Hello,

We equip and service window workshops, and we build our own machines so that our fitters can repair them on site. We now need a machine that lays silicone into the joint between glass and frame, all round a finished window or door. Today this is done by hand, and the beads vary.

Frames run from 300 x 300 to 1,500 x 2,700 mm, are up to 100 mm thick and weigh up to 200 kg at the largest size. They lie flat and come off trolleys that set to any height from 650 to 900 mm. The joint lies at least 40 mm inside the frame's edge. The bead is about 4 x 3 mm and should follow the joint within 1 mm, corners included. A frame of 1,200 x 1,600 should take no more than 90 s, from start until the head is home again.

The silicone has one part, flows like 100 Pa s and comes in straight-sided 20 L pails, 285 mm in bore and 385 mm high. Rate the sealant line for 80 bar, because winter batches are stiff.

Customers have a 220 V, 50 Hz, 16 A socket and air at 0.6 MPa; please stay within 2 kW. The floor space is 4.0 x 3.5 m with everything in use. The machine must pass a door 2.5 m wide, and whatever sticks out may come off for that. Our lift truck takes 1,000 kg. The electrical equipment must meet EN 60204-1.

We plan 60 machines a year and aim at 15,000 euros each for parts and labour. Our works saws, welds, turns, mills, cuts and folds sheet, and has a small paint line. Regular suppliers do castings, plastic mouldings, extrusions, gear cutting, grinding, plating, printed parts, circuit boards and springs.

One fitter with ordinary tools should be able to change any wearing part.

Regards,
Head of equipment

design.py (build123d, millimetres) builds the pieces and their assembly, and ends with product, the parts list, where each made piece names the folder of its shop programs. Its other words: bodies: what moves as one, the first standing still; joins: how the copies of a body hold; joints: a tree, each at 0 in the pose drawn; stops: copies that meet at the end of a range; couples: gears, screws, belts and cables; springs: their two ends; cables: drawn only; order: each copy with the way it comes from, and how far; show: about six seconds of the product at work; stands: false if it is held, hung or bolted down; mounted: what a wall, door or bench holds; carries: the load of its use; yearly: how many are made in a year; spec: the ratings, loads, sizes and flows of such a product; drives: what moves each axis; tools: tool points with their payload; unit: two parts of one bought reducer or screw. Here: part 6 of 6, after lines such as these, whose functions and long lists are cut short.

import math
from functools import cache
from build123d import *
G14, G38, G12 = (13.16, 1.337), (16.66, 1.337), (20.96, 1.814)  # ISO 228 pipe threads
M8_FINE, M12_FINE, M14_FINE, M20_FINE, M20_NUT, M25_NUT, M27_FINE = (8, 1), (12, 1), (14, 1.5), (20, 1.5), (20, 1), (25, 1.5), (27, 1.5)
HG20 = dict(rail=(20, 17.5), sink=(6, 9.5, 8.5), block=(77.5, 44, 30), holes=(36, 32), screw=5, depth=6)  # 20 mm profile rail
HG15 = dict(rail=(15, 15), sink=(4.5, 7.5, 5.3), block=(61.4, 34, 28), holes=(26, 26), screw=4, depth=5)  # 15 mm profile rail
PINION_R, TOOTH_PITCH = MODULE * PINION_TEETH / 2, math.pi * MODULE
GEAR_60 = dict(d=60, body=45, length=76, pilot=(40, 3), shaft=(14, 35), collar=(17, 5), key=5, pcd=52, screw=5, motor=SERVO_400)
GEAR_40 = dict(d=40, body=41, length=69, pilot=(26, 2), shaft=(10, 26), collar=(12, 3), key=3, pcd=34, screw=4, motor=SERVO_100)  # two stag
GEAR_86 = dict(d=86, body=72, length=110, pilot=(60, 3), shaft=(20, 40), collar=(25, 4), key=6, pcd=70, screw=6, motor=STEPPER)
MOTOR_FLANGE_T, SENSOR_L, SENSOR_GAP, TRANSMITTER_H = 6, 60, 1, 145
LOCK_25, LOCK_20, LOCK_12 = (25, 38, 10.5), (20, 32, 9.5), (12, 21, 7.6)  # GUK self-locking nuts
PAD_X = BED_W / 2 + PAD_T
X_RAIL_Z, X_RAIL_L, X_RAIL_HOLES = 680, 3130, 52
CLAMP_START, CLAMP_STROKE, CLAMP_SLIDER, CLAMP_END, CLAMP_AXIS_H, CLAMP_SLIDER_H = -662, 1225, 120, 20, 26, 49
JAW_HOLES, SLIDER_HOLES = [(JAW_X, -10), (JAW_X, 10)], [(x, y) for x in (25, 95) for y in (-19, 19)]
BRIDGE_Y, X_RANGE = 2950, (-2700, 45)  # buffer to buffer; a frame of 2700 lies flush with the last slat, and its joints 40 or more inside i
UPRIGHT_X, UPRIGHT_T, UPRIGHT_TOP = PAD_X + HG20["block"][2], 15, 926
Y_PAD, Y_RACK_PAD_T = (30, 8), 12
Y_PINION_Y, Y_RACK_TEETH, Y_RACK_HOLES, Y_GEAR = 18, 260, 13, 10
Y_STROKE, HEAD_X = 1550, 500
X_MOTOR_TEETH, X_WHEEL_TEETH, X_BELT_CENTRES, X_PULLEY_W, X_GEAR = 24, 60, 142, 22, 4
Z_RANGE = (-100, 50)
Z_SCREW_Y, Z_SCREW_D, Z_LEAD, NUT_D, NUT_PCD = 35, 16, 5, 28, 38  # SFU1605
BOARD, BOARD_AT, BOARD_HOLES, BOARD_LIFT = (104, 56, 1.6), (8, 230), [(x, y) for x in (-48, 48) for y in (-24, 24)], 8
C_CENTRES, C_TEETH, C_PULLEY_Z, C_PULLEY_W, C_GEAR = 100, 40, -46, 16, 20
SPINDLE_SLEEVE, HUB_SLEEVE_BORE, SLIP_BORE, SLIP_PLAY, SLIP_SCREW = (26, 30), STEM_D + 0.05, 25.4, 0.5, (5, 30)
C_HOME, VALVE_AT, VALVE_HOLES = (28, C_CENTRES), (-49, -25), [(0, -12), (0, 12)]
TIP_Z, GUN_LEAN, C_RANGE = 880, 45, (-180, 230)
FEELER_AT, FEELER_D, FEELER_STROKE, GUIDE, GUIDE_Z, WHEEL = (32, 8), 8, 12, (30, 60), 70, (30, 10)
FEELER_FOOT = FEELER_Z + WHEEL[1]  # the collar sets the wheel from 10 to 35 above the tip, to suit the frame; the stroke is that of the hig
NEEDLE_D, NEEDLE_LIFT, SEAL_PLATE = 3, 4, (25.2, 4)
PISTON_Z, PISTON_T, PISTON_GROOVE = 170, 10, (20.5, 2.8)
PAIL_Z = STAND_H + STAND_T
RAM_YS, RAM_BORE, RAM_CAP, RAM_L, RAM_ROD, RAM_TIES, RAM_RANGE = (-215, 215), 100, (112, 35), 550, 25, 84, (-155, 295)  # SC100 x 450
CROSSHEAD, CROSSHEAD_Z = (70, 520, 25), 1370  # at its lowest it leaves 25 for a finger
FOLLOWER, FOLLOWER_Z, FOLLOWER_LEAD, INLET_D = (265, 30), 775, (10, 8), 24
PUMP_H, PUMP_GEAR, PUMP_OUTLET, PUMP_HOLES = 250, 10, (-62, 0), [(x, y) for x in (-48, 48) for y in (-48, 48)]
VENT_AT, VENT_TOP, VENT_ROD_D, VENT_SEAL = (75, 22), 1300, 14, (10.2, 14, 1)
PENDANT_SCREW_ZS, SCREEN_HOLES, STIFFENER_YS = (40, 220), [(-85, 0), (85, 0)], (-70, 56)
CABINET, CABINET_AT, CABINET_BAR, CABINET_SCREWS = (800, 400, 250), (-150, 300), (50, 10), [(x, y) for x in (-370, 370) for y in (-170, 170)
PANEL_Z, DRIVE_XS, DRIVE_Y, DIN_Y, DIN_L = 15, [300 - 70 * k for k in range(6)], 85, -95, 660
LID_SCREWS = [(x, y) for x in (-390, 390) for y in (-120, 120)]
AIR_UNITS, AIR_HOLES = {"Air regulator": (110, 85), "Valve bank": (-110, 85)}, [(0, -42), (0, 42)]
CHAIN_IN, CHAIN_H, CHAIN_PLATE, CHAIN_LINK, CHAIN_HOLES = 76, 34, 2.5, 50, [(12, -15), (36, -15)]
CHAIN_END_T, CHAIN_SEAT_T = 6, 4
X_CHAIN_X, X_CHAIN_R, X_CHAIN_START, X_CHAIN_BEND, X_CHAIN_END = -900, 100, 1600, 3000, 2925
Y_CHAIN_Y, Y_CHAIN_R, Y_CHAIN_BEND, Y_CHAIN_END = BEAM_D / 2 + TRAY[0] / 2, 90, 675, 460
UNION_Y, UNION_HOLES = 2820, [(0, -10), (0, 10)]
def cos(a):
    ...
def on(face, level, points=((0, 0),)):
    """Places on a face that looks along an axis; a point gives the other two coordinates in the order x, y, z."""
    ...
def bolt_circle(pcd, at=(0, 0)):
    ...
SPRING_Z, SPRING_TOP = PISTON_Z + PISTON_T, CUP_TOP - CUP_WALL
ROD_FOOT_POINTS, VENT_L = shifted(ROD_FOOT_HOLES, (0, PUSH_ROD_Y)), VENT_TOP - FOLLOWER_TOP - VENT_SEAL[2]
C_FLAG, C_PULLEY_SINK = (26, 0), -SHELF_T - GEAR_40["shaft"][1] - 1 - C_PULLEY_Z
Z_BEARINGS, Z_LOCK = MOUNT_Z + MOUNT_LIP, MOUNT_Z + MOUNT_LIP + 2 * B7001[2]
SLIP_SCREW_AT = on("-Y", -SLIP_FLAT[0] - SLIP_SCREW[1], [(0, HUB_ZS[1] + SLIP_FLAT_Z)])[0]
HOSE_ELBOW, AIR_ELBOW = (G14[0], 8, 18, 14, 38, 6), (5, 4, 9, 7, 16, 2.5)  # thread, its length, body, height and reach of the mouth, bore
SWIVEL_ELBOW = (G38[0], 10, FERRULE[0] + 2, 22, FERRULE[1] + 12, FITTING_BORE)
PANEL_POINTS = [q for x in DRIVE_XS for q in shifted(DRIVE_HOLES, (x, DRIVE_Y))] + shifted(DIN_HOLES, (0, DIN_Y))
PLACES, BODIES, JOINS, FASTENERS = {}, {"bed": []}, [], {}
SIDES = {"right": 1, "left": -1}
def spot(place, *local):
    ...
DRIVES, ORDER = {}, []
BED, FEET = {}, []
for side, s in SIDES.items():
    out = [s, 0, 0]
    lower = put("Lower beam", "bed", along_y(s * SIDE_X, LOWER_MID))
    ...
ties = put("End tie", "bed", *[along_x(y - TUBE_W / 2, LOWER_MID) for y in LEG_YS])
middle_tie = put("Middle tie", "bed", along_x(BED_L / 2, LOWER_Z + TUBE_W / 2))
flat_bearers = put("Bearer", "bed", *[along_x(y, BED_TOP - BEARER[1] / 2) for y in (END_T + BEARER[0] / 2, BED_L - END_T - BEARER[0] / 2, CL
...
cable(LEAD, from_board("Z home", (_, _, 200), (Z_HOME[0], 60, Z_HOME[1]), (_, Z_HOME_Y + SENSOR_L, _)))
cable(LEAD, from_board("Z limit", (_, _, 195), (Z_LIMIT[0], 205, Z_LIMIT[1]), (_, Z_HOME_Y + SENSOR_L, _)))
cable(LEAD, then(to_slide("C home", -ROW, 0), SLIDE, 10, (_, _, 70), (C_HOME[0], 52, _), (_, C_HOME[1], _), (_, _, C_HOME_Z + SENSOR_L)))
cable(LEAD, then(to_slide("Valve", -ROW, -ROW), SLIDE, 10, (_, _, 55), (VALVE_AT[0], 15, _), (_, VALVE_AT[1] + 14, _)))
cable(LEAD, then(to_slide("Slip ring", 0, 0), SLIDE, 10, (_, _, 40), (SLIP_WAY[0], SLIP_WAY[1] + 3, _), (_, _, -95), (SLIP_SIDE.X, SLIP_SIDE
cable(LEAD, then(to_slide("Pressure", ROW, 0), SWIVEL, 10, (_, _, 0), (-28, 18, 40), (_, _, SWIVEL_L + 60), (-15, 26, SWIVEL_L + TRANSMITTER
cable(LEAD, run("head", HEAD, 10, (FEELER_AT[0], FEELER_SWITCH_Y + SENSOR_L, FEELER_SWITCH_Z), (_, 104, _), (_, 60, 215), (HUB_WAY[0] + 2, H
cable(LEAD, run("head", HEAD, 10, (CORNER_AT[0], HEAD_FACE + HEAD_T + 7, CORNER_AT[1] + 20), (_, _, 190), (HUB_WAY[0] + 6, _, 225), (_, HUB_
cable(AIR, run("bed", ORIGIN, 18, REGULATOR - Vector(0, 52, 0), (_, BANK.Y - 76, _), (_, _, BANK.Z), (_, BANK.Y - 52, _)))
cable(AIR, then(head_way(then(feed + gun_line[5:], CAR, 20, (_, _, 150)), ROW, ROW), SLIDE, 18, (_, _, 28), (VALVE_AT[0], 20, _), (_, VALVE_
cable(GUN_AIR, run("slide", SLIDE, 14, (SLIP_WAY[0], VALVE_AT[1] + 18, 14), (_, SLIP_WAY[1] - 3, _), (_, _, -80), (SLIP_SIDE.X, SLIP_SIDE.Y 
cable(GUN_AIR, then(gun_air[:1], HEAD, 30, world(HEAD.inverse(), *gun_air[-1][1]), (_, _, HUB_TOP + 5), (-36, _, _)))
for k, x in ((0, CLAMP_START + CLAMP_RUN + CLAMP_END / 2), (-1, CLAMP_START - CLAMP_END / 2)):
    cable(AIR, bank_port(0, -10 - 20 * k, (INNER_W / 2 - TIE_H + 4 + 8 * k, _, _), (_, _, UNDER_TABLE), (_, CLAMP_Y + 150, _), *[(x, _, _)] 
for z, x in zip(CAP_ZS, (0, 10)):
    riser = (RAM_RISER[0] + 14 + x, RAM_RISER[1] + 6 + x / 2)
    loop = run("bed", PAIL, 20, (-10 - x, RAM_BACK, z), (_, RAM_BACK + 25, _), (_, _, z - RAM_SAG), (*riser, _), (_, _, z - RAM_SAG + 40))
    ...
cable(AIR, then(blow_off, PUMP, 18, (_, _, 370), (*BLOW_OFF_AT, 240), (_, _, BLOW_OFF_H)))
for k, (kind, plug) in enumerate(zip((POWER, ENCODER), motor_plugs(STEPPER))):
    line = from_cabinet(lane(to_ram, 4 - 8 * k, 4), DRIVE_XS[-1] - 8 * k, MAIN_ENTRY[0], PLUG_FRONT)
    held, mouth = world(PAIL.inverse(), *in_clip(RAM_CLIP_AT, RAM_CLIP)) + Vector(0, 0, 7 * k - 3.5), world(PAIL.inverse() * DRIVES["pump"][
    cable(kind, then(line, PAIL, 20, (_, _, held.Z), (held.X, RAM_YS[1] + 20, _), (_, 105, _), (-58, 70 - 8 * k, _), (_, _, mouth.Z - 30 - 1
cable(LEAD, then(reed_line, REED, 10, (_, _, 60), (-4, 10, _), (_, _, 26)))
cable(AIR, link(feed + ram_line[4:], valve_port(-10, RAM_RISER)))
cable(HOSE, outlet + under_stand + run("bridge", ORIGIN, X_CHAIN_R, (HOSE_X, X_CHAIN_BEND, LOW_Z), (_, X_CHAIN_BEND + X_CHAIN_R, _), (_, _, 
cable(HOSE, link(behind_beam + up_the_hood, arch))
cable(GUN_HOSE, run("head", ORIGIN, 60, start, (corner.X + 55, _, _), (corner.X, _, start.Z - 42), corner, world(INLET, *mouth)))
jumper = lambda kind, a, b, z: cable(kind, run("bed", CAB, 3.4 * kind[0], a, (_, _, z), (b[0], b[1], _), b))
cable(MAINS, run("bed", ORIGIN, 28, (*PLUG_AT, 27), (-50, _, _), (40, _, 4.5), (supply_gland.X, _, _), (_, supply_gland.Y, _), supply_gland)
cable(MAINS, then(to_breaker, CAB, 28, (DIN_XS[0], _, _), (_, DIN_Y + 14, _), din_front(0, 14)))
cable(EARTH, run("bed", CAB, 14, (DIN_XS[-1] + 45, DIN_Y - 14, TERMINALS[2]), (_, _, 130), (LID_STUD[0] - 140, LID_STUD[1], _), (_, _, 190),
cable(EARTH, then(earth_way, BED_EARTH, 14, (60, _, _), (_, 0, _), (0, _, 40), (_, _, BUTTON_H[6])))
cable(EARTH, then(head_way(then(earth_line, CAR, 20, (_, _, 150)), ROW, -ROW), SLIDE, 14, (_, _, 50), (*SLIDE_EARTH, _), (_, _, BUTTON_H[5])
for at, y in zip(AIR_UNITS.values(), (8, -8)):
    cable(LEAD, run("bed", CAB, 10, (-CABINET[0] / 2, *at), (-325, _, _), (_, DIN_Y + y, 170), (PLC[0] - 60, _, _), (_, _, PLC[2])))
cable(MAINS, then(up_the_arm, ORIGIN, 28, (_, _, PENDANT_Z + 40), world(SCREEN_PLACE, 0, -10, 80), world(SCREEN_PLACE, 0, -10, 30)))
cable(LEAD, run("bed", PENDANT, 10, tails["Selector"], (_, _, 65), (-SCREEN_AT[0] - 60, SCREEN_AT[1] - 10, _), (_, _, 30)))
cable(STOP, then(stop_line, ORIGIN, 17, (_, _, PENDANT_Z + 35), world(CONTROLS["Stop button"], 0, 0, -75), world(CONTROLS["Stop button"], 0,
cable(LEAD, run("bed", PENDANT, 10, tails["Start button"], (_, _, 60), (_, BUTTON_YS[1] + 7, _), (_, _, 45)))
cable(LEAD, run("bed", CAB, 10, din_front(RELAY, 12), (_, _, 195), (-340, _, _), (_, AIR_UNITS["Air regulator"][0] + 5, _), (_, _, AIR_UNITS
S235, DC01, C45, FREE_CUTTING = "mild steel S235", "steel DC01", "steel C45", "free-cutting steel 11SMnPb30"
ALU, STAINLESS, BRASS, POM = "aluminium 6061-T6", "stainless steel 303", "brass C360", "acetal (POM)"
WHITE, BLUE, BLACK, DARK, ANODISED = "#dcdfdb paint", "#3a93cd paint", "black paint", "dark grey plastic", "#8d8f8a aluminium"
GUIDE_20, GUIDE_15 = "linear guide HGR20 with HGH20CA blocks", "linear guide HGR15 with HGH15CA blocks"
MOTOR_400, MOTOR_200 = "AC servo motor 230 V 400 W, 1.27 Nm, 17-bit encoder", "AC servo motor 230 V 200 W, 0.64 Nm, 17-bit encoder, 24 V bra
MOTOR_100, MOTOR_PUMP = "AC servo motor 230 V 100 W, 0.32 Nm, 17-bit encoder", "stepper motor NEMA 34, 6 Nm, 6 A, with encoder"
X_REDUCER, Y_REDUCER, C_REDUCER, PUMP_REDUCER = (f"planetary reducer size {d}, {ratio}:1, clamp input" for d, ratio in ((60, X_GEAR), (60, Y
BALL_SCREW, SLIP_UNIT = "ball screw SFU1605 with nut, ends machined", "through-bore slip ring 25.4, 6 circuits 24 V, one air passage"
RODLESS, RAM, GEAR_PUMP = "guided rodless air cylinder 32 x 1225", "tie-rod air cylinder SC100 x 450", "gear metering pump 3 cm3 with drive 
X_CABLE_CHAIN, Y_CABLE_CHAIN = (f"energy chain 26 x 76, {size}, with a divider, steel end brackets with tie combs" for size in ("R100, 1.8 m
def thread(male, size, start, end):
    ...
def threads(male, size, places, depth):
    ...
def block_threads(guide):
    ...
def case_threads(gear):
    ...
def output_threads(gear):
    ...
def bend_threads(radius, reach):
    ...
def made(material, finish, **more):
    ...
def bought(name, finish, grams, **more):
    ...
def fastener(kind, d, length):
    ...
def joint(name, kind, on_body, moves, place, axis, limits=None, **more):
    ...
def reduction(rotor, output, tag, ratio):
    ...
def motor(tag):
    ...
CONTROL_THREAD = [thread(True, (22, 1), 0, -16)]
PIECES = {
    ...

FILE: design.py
    "Feeler rod": made(STAINLESS, "stainless steel"),
    "Feeler wheel": made(POM, "grey plastic"),
    "Stand leg": made(S235, WHITE),
    "Stand tie short": made(S235, WHITE),
    "Stand tie long": made(S235, WHITE),
    "Stand foot": made(S235, WHITE),
    "Stand plate": made(S235, WHITE),
    "Keeper": made(S235, "zinc steel"),
    "Crosshead": made(S235, "zinc steel"),
    "Push rod": made(S235, "zinc steel"),
    "Rod foot": made(S235, "zinc steel"),
    "Vent stay": made(S235, "zinc steel"),
    "Follower": made(ALU, "aluminium", threads=threads(False, 10, on("+Z", FOLLOWER[1], [VENT_AT]), FOLLOWER[1])),
    "Vent rod": made(STAINLESS, "stainless steel", threads=[thread(True, 10, -20, -3), thread(True, 10, VENT_L + 4, VENT_L - 9)]),
    "Pendant arm": made(S235, WHITE),
    "Arm flange": made(S235, WHITE),
    "Pendant shell": made(DC01, WHITE),
    "Stiffener": made(S235, WHITE),
    "Pendant back": made(DC01, WHITE),
    "Slat facing": bought("clip-on UHMW-PE wear cap for a 50 bar, cut to 1514", "#c9ab8e plastic", 240, material="HDPE"),
    "Support facing": bought("clip-on UHMW-PE wear cap for a 20 bar, cut to 1514", "#8a8272 plastic", 115, material="HDPE"),
    "X rail": bought(GUIDE_20, "steel", 6900),
    "Front rail": bought(GUIDE_20, "steel", 4070),
    "Top rail": bought(GUIDE_20, "steel", 3800),
    "Block 20": bought(GUIDE_20, "steel", 300, threads=block_threads(HG20)),
    "Z rail": bought(GUIDE_15, "steel", 670),
    "Block 15": bought(GUIDE_15, "steel", 180, threads=block_threads(HG15)),
    "X rack": bought("rack, module 2, 20 x 20 x 2915, hardened", "blackened steel", 8000),
    "Y rack": bought("rack, module 2, 20 x 20 x 1634, hardened", "blackened steel", 4500),
    "Servo 400 W stator": bought(MOTOR_400, BLACK, 900),
    "Servo 400 W rotor": bought(MOTOR_400, "steel", 300),
    "Servo 200 W stator": bought(MOTOR_200, BLACK, 1080),
    "Servo 200 W rotor": bought(MOTOR_200, "steel", 220),
    "Servo 100 W stator": bought(MOTOR_100, "grey paint", 340),
    "Servo 100 W rotor": bought(MOTOR_100, "steel", 80),
    "Stepper stator": bought(MOTOR_PUMP, BLACK, 2200),
    "Stepper rotor": bought(MOTOR_PUMP, "steel", 800),
    "X reducer case": bought(X_REDUCER, "aluminium", 600, threads=case_threads(GEAR_60)),
    "X reducer output": bought(X_REDUCER, "steel", 230, threads=output_threads(GEAR_60)),
    "X reducer input": bought(X_REDUCER, "steel", 70),
    "Y reducer case": bought(Y_REDUCER, "aluminium", 600, threads=case_threads(GEAR_60)),
    "Y reducer output": bought(Y_REDUCER, "steel", 230, threads=output_threads(GEAR_60)),
    "Y reducer input": bought(Y_REDUCER, "steel", 70),
    "C reducer case": bought(C_REDUCER, "aluminium", 360, threads=case_threads(GEAR_40)),
    "C reducer output": bought(C_REDUCER, "steel", 60, threads=output_threads(GEAR_40)),
    "C reducer input": bought(C_REDUCER, "steel", 30),
    "Pump reducer case": bought(PUMP_REDUCER, "#20281f paint", 1700, threads=case_threads(GEAR_86)),
    "Pump reducer output": bought(PUMP_REDUCER, "steel", 700),
    "Pump reducer input": bought(PUMP_REDUCER, "steel", 100),
    "X wheel": bought("timing pulley HTD 5M, 60 teeth, without flanges, web with four holes, keyed bore 15", "aluminium", 360),
    "X pulley": bought("timing pulley HTD 5M, 24 teeth, keyed bore 14", "aluminium", 60),
    "Spindle pulley": bought("timing pulley HTD 5M, 40 teeth, one flange, keyed bore 25", "aluminium", 120),
    "C pulley": bought("timing pulley HTD 5M, 40 teeth, keyed bore 10", "aluminium", 130, threads=threads(False, 4, on("+Z", C_PULLEY_W, [C_FLAG]), 10)),
    "X belt": bought("timing belt HTD 500-5M-15", "black rubber", 28, material="rubber CR"),
    "C belt": bought("timing belt HTD 400-5M-9", "black rubber", 14, material="rubber CR"),
    "Ball screw": bought(BALL_SCREW, "steel", 360, threads=[thread(True, M12_FINE, Z_LOCK + 9, Z_LOCK - 1)]),
    "Ball nut": bought(BALL_SCREW, "steel", 190),
    "Coupling": bought("clamp coupling 30 x 35, bores 10 and 14", "aluminium", 50),
    "Screw lock nut": bought("self-locking slotted nut GUK M12x1", "zinc steel", 10, threads=[thread(False, M12_FINE, 0, LOCK_12[2])]),
    "Lock nut M25": bought("self-locking slotted nut GUK M25x1.5", "zinc steel", 38, threads=[thread(False, M25_NUT, 0, LOCK_25[2])]),
    "Lock nut M20": bought("self-locking slotted nut GUK M20x1", "zinc steel", 27, threads=[thread(False, M20_NUT, 0, LOCK_20[2])]),
    "Bearing 6202 inner ring": {"bought": "BEARING 6202"},
    "Bearing 6202 outer ring": {"bought": "BEARING 6202"},
    "Bearing 6000 inner ring": {"bought": "BEARING 6000"},
    "Bearing 6000 outer ring": {"bought": "BEARING 6000"},
    "Bearing 6005 inner ring": {"bought": "BEARING 6005"},
    "Bearing 6005 outer ring": {"bought": "BEARING 6005"},
    "Bearing 7001 inner ring": bought("angular contact ball bearing 7001", "steel", 7),
    "Bearing 7001 outer ring": bought("angular contact ball bearing 7001", "steel", 16),
    "Key 5x18": bought("parallel key DIN 6885 A 5x5x18", "steel", 3),
    "Key 8x18": bought("parallel key DIN 6885 A 8x7x18", "steel", 7),
    "Key 6x14": bought("parallel key DIN 6885 A 6x6x14", "steel", 4),
    "End washer M5": bought("shaft end washer 5.3 x 20 x 2", "zinc steel", 5),
    "End washer M4": bought("shaft end washer 4.3 x 16 x 2", "zinc steel", 3),
    "Washer M5": {"bought": "ISO7089 M5"},
    "Washer M6": {"bought": "ISO7089 M6"},
    "Washer M10": {"bought": "ISO7089 M10"},
    "Nozzle washer": bought("sealing washer DIN 7603 A 14 x 20 x 1.5", "aluminium", 0.6),
    "Vent washer": bought("sealing washer DIN 7603 A 10 x 14 x 1", "aluminium", 0.2),
    "Dowel": {"bought": "ISO2338 8x20"},
    "Dowel 6": {"bought": "ISO2338 6x20"},
    "Rivet nut M8": bought("blind rivet nut M8, flush head", "zinc steel", 5, threads=[thread(False, 8, 0, -16)]),
    "Rivet nut M6": bought("blind rivet nut M6, flush head, grip 3 to 4.5", "zinc steel", 3, threads=[thread(False, 6, 0, -12)]),
    "Beam grommet": bought("grommet for a 64 hole", "black rubber", 6, material="rubber EPDM"),
    "Trunk grommet": bought("grommet for a 52 hole", "black rubber", 4, material="rubber EPDM"),
    "Pump grommet": bought("grommet for a 32 hole", "black rubber", 2, material="rubber EPDM"),
    "Leg grommet": bought("grommet for a 24 hole", "black rubber", 2, material="rubber EPDM"),
    "Head bush": bought("split cable grommet for a 34 hole", "black rubber", 5, material="rubber EPDM"),
    "Clip 28": bought("cushioned P-clip 28, M5", "zinc steel", 14),
    "Clip 20": bought("cushioned P-clip 20, M5", "zinc steel", 11),
    "Clip 14": bought("cushioned P-clip 14, M5", "zinc steel", 9),
    "Tie mount": bought("self-adhesive cable tie mount 28 x 28 with its tie", "white plastic", 4, material="PA6"),
    "Clinch nut": {"bought": "CLINCH M4"},
    "Levelling screw": {"bought": "ISO4026 M16x20"},
    "Set screw": {"bought": "ISO4026 M5x30"},
    "Nut M20": {"bought": "ISO4035 M20x1.5"},
    "Nut M5": {"bought": "ISO4032 M5"},
    "Switch nut": {"bought": "ISO4035 M8x1"},
    "Panel nut": bought("panel nut M22x1", "black plastic", 3, threads=[thread(False, (22, 1), 0, 5)]),
    "Board pillar": bought("hexagon pillar M3x8, male-female", "brass", 2, threads=[thread(True, 3, 0, -6), thread(False, 3, BOARD_LIFT, BOARD_LIFT - 6)]),
    "Buffer": bought("polyurethane buffer 40 x 30, M8 insert", "#cfc964 plastic", 50, material="TPU", threads=[thread(False, 8, 0, 14)]),
    "Bumper": {"bought": "FOOT 12x8"},
    "Proximity switch": bought("inductive proximity switch M8x1, 24 V, 2 mm on all metals", "nickel", 20, threads=[thread(True, M8_FINE, 0, SENSOR_L)]),
    "Corner switch": bought("photoelectric switch 24 V with background suppression, set to 30 to 80 mm", "grey plastic", 30),
    "Reed switch": bought("reed switch 24 V with tie-rod clip", "black plastic", 15),
    "Gun valve": bought("3/2 solenoid air valve 24 V 3 W", "grey plastic", 110, threads=threads(False, 4, on("-Z", 0, VALVE_HOLES), 11)),
    "Slip ring stator": bought(SLIP_UNIT, ANODISED, 450),
    "Slip ring rotor": bought(SLIP_UNIT, ANODISED, 200, threads=threads(False, SLIP_SCREW[0], [SLIP_SCREW_AT], SLIP_SCREW[1])),
    "Swivel seal": bought("PTFE-lipped rotary seal 16 x 22 x 5", "white plastic", 2, material="rubber FKM"),
    "Needle seal": bought("PTFE-lipped rod seal 3 x 9 x 5", "white plastic", 1, material="rubber FKM"),
    "Piston ring": bought("O-ring 20.5 x 2", "black rubber", 1, material="rubber NBR"),
    "Gun ring": bought("O-ring 25 x 1.8", "black rubber", 1, material="rubber NBR"),
    "Lantern ring": bought("O-ring 9.5 x 1.5", "black rubber", 0.1, material="rubber NBR"),
    "Inlet ring": bought("O-ring 29 x 2.5", "black rubber", 1, material="rubber EPDM"),
    "Wiper": bought("lipped follower wiper for 20 L pails", "black rubber", 140, material="rubber EPDM"),
    "Feeler collar": bought("clamp collar 8", "steel", 9),
    "Pressure transmitter": bought("pressure transmitter 160 bar, 24 V, with diaphragm seal, G1/4", "stainless steel", 700, threads=[thread(True, G14, 0, -10)]),
    "Swivel hose end": bought("swaged swivel elbow hose end DN13, G3/8", "stainless steel", 220, threads=[thread(True, G38, 0, -SWIVEL_ELBOW[1])]),
    "Pump hose end": bought("swaged hose end DN13, G1/2", "stainless steel", 160, threads=[thread(True, G12, 0, -10)]),
    "Hose union": bought("elbow block G1/2 with two swaged DN13 hose ends on union nuts", "stainless steel", 560, threads=threads(False, 6, on("+Z", CHAIN_H / 2, UNION_HOLES), 8)),
    "Blow-off valve": bought("air check valve G1/4 with push-in fitting", "nickel", 45, threads=[thread(True, G14, 0, -10)]),
    "Hose elbow": bought("swivel hose elbow G1/4", "nickel", 80, threads=[thread(True, G14, 0, -HOSE_ELBOW[1])]),
    "Air elbow": bought("push-in swivel elbow M5", "nickel", 6, threads=[thread(True, 5, 0, -AIR_ELBOW[1])]),
    "Clamp cylinder": bought(RODLESS, "stainless steel", 8600),
    "Clamp slider": bought(RODLESS, "aluminium", 1700, threads=threads(False, 4, on("+Z", CLAMP_SLIDER_H, SLIDER_HOLES), 9)),
    "Ram cylinder": bought(RAM, "aluminium", 4600, threads=threads(False, 10, on("-Z", 0, bolt_circle(RAM_TIES / cos(45))), 18)),
    "Ram rod": bought(RAM, "chrome", 2700, threads=[thread(True, M20_FINE, CROSSHEAD_Z - PAIL_Z + 40, CROSSHEAD_Z - PAIL_Z)]),
    "Pail": bought("sealant pail 20 L, straight-sided", "white plastic", 1100, material="PP", prop=True),
    "Pump case": bought(GEAR_PUMP, "#4d5238 paint", 7000, threads=threads(False, G12, on("+Z", 90, [PUMP_OUTLET]), 14)),
    "Pump shaft": bought(GEAR_PUMP, "steel", 700),
    "Hand valve": bought("4/3 hand lever air valve G1/4 with a throttled blow-off button", "aluminium", 320),
    "Vent knob": bought("knob 36, M10", "black plastic", 25, threads=[thread(False, 10, 0, 18)]),
    "Touch screen": bought("touch screen 9 inch, 24 V 8 W", "#303134 plastic", 800, threads=threads(False, 4, on("+Z", 30, SCREEN_HOLES), 10)),
    "Screen clamp": bought("panel clamp for the touch screen", "zinc steel", 30),
    "Start button": bought("push button 22 mm, 24 V", "#2f6b55 plastic", 45, threads=CONTROL_THREAD),
    "Stop button": bought("emergency stop button 22 mm, two channels, 24 V", "#8a2a24 plastic", 60, threads=CONTROL_THREAD),
    "Selector": bought("selector switch 22 mm, 24 V", "black plastic", 50, threads=CONTROL_THREAD),
    "Isolator": bought("enclosed main switch 230 V 20 A, 2 poles, lockable, with two glands", "#c0281e plastic", 350),
    "Mains plug": bought("mains plug IEC 60309, 230 V 16 A, with earth", "#2a5fae plastic", 130),
    "Gland": bought("cable gland with 22 mm thread", "grey plastic", 15, threads=[thread(True, (22, 1), 0, -12)]),
    "Cabinet": bought("steel enclosure 800 x 400 x 250 with mounting plate and earth stud", WHITE, 15500, material=DC01, threads=[*threads(False, 4, on("+Z", PANEL_Z, PANEL_POINTS), 5), *threads(False, 5, on("+Z", CABINET[2], LID_SCREWS), 6)]),
    "Cabinet lid": bought("vented enclosure cover 800 x 400 with earth stud", WHITE, 4900, material=DC01),
    "Servo drive 400 W": bought("servo drive 230 V 400 W, 2.8 A, 8.4 A peak", DARK, 1000),
    "Servo drive 200 W": bought("servo drive 230 V 200 W, 1.6 A, 4.8 A peak, with brake output", DARK, 800),
    "Servo drive 100 W": bought("servo drive 230 V 100 W, 1 A, 3 A peak", DARK, 800),
    "Stepper driver": bought("stepper driver 230 V, 6 A", DARK, 1300),
    "DIN rail": bought("top-hat rail 35 x 7.5 x 660", "zinc steel", 220),
    "Breaker": bought("circuit breaker 230 V 16 A, curve C, 2 poles, DIN clip", "white plastic", 240),
    "Mains filter": bought("mains filter 230 V 16 A, DIN clip", "aluminium", 400),
    "Contactor": bought("contactor 230 V 18 A, coil 24 V, DIN clip", "grey plastic", 480),
    "Safety relay": bought("two-channel safety relay 24 V, with instant outputs and outputs delayed by 0.5 s, DIN clip", "#e3c21c plastic", 200),
    "Power supply": bought("power supply 230 V to 24 V 5 A, DIN clip", "aluminium", 600),
    "PLC": bought("PLC 24 V, 6 pulse axes, DIN clip", DARK, 850),
    "Terminal strip": bought("terminal blocks 20 A with earth terminals, DIN clip", "grey plastic", 250),
    "Air regulator": bought("air filter-regulator G1/4 with coupling plug, pressure switch and dump valve 24 V 3 W", "grey plastic", 650, threads=threads(False, 5, on("-Z", 0, AIR_HOLES), 12)),
    "Valve bank": bought("bank of three solenoid air valves 24 V 3 W, the second with sandwich meter-out throttles, the third with a sandwich regulator to 0.4 MPa", "aluminium", 650, threads=threads(False, 5, on("-Z", 0, AIR_HOLES), 12)),
    "X chain run": bought(X_CABLE_CHAIN, "black plastic", 1250, material="PA6-GF30", threads=threads(False, 6, on("-Z", 0, CHAIN_HOLES), CHAIN_END_T)),
    "X chain bend": bought(X_CABLE_CHAIN, "black plastic", 370, material="PA6-GF30", threads=bend_threads(X_CHAIN_R, X_CHAIN_BEND - X_CHAIN_END)),
    "Y chain run": bought(Y_CABLE_CHAIN, "black plastic", 610, material="PA6-GF30", threads=threads(False, 6, on("-Z", 0, CHAIN_HOLES), CHAIN_END_T)),
    "Y chain bend": bought(Y_CABLE_CHAIN, "black plastic", 480, material="PA6-GF30", threads=bend_threads(Y_CHAIN_R, Y_CHAIN_BEND - Y_CHAIN_END)),

    **{name: fastener(*size) for name, size in FASTENERS.items()},
}
for name, piece in PIECES.items():
    if "bought" not in piece:
        piece.setdefault("folder", name.lower().replace(" ", "_"))

PINION_TURN = math.degrees(1 / PINION_R)  # degrees a millimetre
product = {
    "name": "Window sealing gantry robot, 1500 x 2700",
    "yearly": 60,
    "pieces": PIECES,
    "bodies": BODIES,
    "joins": JOINS,
    "joints": [
        joint("x", "slide", "bed", "bridge", Pos(PAD_X + HG20["rail"][1] / 2, BRIDGE_Y, X_RAIL_Z), "+Y", X_RANGE),
        joint("y", "slide", "bridge", "carriage", TOP_PAD * Pos(HEAD_X, 0, Y_PAD[1] + HG20["rail"][1] / 2), "+X", (-Y_STROKE / 2 - HEAD_X, Y_STROKE / 2 - HEAD_X)),
        joint("z", "slide", "carriage", "slide", NUT_AT, "+Z", Z_RANGE),
        joint("c", "hinge", "slide", "head", SLIDE, "+Z", C_RANGE),
        joint("needle", "slide", "head", "needle", G * Pos(0, 0, PISTON_Z), GUN_WAY, (0, NEEDLE_LIFT)),
        joint("feeler", "turn-slide", "head", "feeler", FEELER * Pos(0, 0, GUIDE_Z), "+Z", (0, FEELER_STROKE)),
        joint("clamp", "slide", "bed", "clamp", CLAMP * Pos(CLAMP_SLIDER / 2, 0, CLAMP_AXIS_H), "+X", (0, CLAMP_STROKE)),
        joint("ram", "slide", "bed", "ram", PAIL * Pos(0, RAM_YS[0], PAIL_Z + RAM_L), "+Z", RAM_RANGE),  # the keepers hold the pail while air is blown under the follower; above 225 the pail slides out
        joint("pump", "hinge", "ram", "pump", DRIVES["pump"]["place"], "+Z"),
        *[joint(f"x {part} {side}", "hinge", "bridge", f"x {part} {side}", place, "+X") for side in SIDES
          for part, place in (("pinion", X[side]["U"] * Pos(0, 0, UPRIGHT_T)), ("pulley", DRIVES[f"x {side}"]["place"]), ("rotor", DRIVES[f"x {side}"]["top"]))],
        joint("y pinion", "hinge", "carriage", "y pinion", DRIVES["y"]["place"], "+Z"),
        joint("y rotor", "hinge", "carriage", "y rotor", DRIVES["y"]["top"], "+Z"),
        joint("z screw", "hinge", "carriage", "z screw", Z_AXIS * Pos(0, 0, Z_LOCK), "+Z"),
        joint("c pulley", "hinge", "slide", "c pulley", DRIVES["c"]["place"], "+Z"),
        joint("c rotor", "hinge", "slide", "c rotor", DRIVES["c"]["top"], "+Z"),
        joint("pump rotor", "hinge", "ram", "pump rotor", DRIVES["pump"]["top"], "+Z"),
    ],
    "couples": [
        *[couple for side, half in X.items() for couple in (
            {"follows": f"x pinion {side}", "drive": "x", "ratio": PINION_TURN, "between": half["shaft"] + half["rack"]},
            {"follows": f"x pulley {side}", "drive": f"x pinion {side}", "between": half["small"] + half["wheel"], "belt": half["belt"][0]},
            reduction(f"x rotor {side}", f"x pulley {side}", f"x {side}", X_GEAR))],
        {"follows": "y pinion", "drive": "y", "ratio": PINION_TURN, "between": y_pinion + y_rack},
        reduction("y rotor", "y pinion", "y", Y_GEAR),
        {"follows": "z screw", "drive": "z", "ratio": -360 / Z_LEAD, "between": ball_screw + ball_nut, "unit": True},
        {"follows": "c pulley", "drive": "c", "between": c_pulley + spindle_pulley, "belt": c_belt[0]},
        reduction("c rotor", "c pulley", "c", C_GEAR),
        reduction("pump rotor", "pump", "pump", PUMP_GEAR),
    ],
    "stops": [
        *[{"joint": "x", "at": at, "between": [X["right"]["plate"][0], name]} for at, name in zip(X_RANGE, X["right"]["buffers"])],
        *[{"joint": "y", "at": s * Y_STROKE / 2 - HEAD_X, "between": [deck[0], name]} for s, name in zip((-1, 1), y_buffers)],
        *[{"joint": "z", "at": at, "between": [nut_block[0], name]} for at, name in zip(Z_RANGE, bumpers)],
        *[{"joint": "clamp", "at": at, "between": slider + barrel} for at in (0, CLAMP_STROKE)],
        *[{"joint": "ram", "at": at, "between": [ram_rods[0], rams[0]]} for at in RAM_RANGE],
        {"joint": "needle", "at": 0, "between": needle + gun_seat},
        {"joint": "needle", "at": NEEDLE_LIFT, "between": piston + gun_cylinder},
        {"joint": "feeler.slide", "at": 0, "between": collar + guide},
        {"joint": "feeler.slide", "at": FEELER_STROKE, "between": feeler_wheel + guide},
    ],
    "springs": [
        {"copy": "Gun spring-1", "from": ["needle", spot(G, 0, 0, SPRING_Z)], "to": ["head", spot(G, 0, 0, SPRING_TOP)]},
        {"copy": "Feeler spring-1", "from": ["feeler", spot(FEELER, 0, 0, FEELER_FOOT)], "to": ["head", spot(FEELER, 0, 0, GUIDE_Z)]},
    ],
    # Servo ratings are motor torque x ratio x 0.9, but C's drive limits its motor to half of that; the stepper's are what is left of its holding torque at speed.
    # Clamp and gun are rated at 0.6 MPa and peak at 0.8, the clamp held to its coupling's 590 N; the ram at 0.3 and 0.4.
    "drives": [
        {"joint": "x", "by": motor("x right"), "rated": 1140, "peak": 3400, "speed": 300},  # the ratings are those of both motors, which run in step; only the right one is named
        {"joint": "y", "by": motor("y"), "rated": 570, "peak": 1700, "speed": 300},
        {"joint": "z", "by": motor("z"), "rated": 720, "peak": 2150, "speed": 100, "brake": True},
        {"joint": "c", "by": motor("c"), "rated": 2.8, "peak": 8.5, "speed": 180},
        {"joint": "pump", "by": motor("pump"), "rated": 15, "peak": 40, "speed": 360},
        {"joint": "ram", "by": [rams[0], ram_rods[0]], "rated": 4400, "peak": 5900, "speed": 30},  # both cylinders, on one hand valve; only the first is named
        {"joint": "clamp", "by": barrel + slider, "rated": 480, "peak": 590, "speed": 200},
        {"joint": "needle", "by": gun_cylinder + piston, "rated": 265, "peak": 355, "speed": 50},
    ],
    "tools": [{"on": nozzle[0], "at": spot(HEAD), "payload_kg": 1}],
    # Mains 220 V 16 A: plug and cord 3G1.5, main switch on the bed's far end, breaker C16, filter; earth to the terminal strip, and from there to cabinet, lid, bed, slide and each motor cable.
    # Drive rail 220 V 12 A: from the filter through both contactors to the six drives, plug to plug.
    # Control rail 24 V 5 A: power supply to PLC, safety relay, touch screen, valves, brake and, fused 0.75 A, the junction board.
    # Motors: X left, X right and Y each on a 400 W drive (8.4 A peak), Z on the 200 W drive, C on the 100 W drive, the pump on the stepper driver (6 A);
    #   each by a screened 4G0.75 cable, its encoder by a screened cable beside it. Z's brake: the drive's brake output, two more cores in Z's motor cable.
    # Sensors: the X left and right switches and empty pail by their own leads to the terminals and PLC inputs; the Y switch, Z home, Z limit, C home, sealant pressure
    #   and, through the slip ring, feeler and corner switch to the junction board, and by the 10-core cable to PLC inputs; air pressure switch to a PLC input.
    #   The X and Y switches home on one dog; outside homing, a dog at either end, like either Z switch, latches an overtravel stop.
    # Valves: gun valve from a PLC output through the 10-core cable and the board; from PLC outputs to the valve bank: the gun's air, the clamp (5/2, both exhausts throttled to set its speed) and the ram's air.
    # Pendant cable: touch screen and selector to the PLC.
    # Stop cable, 6 cores: the stop button's two channels and the start button's reset to the safety relay. Its instant outputs hold the dump valve and tell the PLC to brake,
    #   its delayed ones hold both contactors: at a stop, clamp and ram supply are vented and the gun shuts by its spring; 0.5 s later the drives are dead and the Z brake sets.
    "cables": CABLES,
    "order": ORDER,
    # The head makes half of each turn on the last 40 before a corner, so that the gun points into it.
    "show": [
        {"move": {"clamp": 300, "x": -2100, "y": -895, "c": -135}, "seconds": 1.2},
        {"move": {"z": -50, "feeler.slide": 8, "needle": NEEDLE_LIFT}, "seconds": 0.3},
        {"move": {"y": -855, "c": -90, "pump": 60}, "seconds": 0.1, "steady": True},
        {"move": {"y": 160, "pump": 1540, "ram": -0.2}, "seconds": 1, "steady": True},
        {"move": {"y": 200, "c": -45, "pump": 1600}, "seconds": 0.1, "steady": True},
        {"move": {"x": -2060, "c": 0, "pump": 1660}, "seconds": 0.1, "steady": True},
        {"move": {"x": -640, "pump": 3740, "ram": -0.5}, "seconds": 1.4, "steady": True},
        {"move": {"x": -600, "c": 45, "pump": 3800}, "seconds": 0.1, "steady": True},
        {"move": {"y": 160, "c": 90, "pump": 3860}, "seconds": 0.1, "steady": True},
        {"move": {"y": -855, "pump": 5340, "ram": -0.7}, "seconds": 1, "steady": True},
        {"move": {"y": -895, "c": 135, "pump": 5400}, "seconds": 0.1, "steady": True},
        {"move": {"x": -640, "c": 180, "pump": 5460}, "seconds": 0.1, "steady": True},
        {"move": {"x": -2060, "pump": 7540, "ram": -1}, "seconds": 1.4, "steady": True},
        {"move": {"x": -2100, "c": 225, "pump": 7600}, "seconds": 0.1, "steady": True},
        {"move": {"needle": 0, "feeler.slide": 0, "z": 30}, "seconds": 0.3},
        {"move": {"x": 0, "y": 0, "z": 0, "c": 0, "clamp": 0}, "seconds": 1.2},
    ],
    "carries": [{"on": facings, "newtons": 2000}],
    "stands": False,
    "mounted": FEET + stand_feet,  # only the pail stand is anchored; the bed stands free on its levelling screws
    "spec": {
        "grams": 710000,
        "volts": 220,
        "watts": 2000,
        "flows": [{"of": "silicone sealant", "bar": 80, "in": spot(INLET, HOSE_ELBOW[4] - 3, 0, HOSE_ELBOW[3]), "out": spot(G, 0, 0, 3), "open": {"needle": NEEDLE_LIFT}, "shut": {"needle": 0}, "bore": 2}],
    },
}
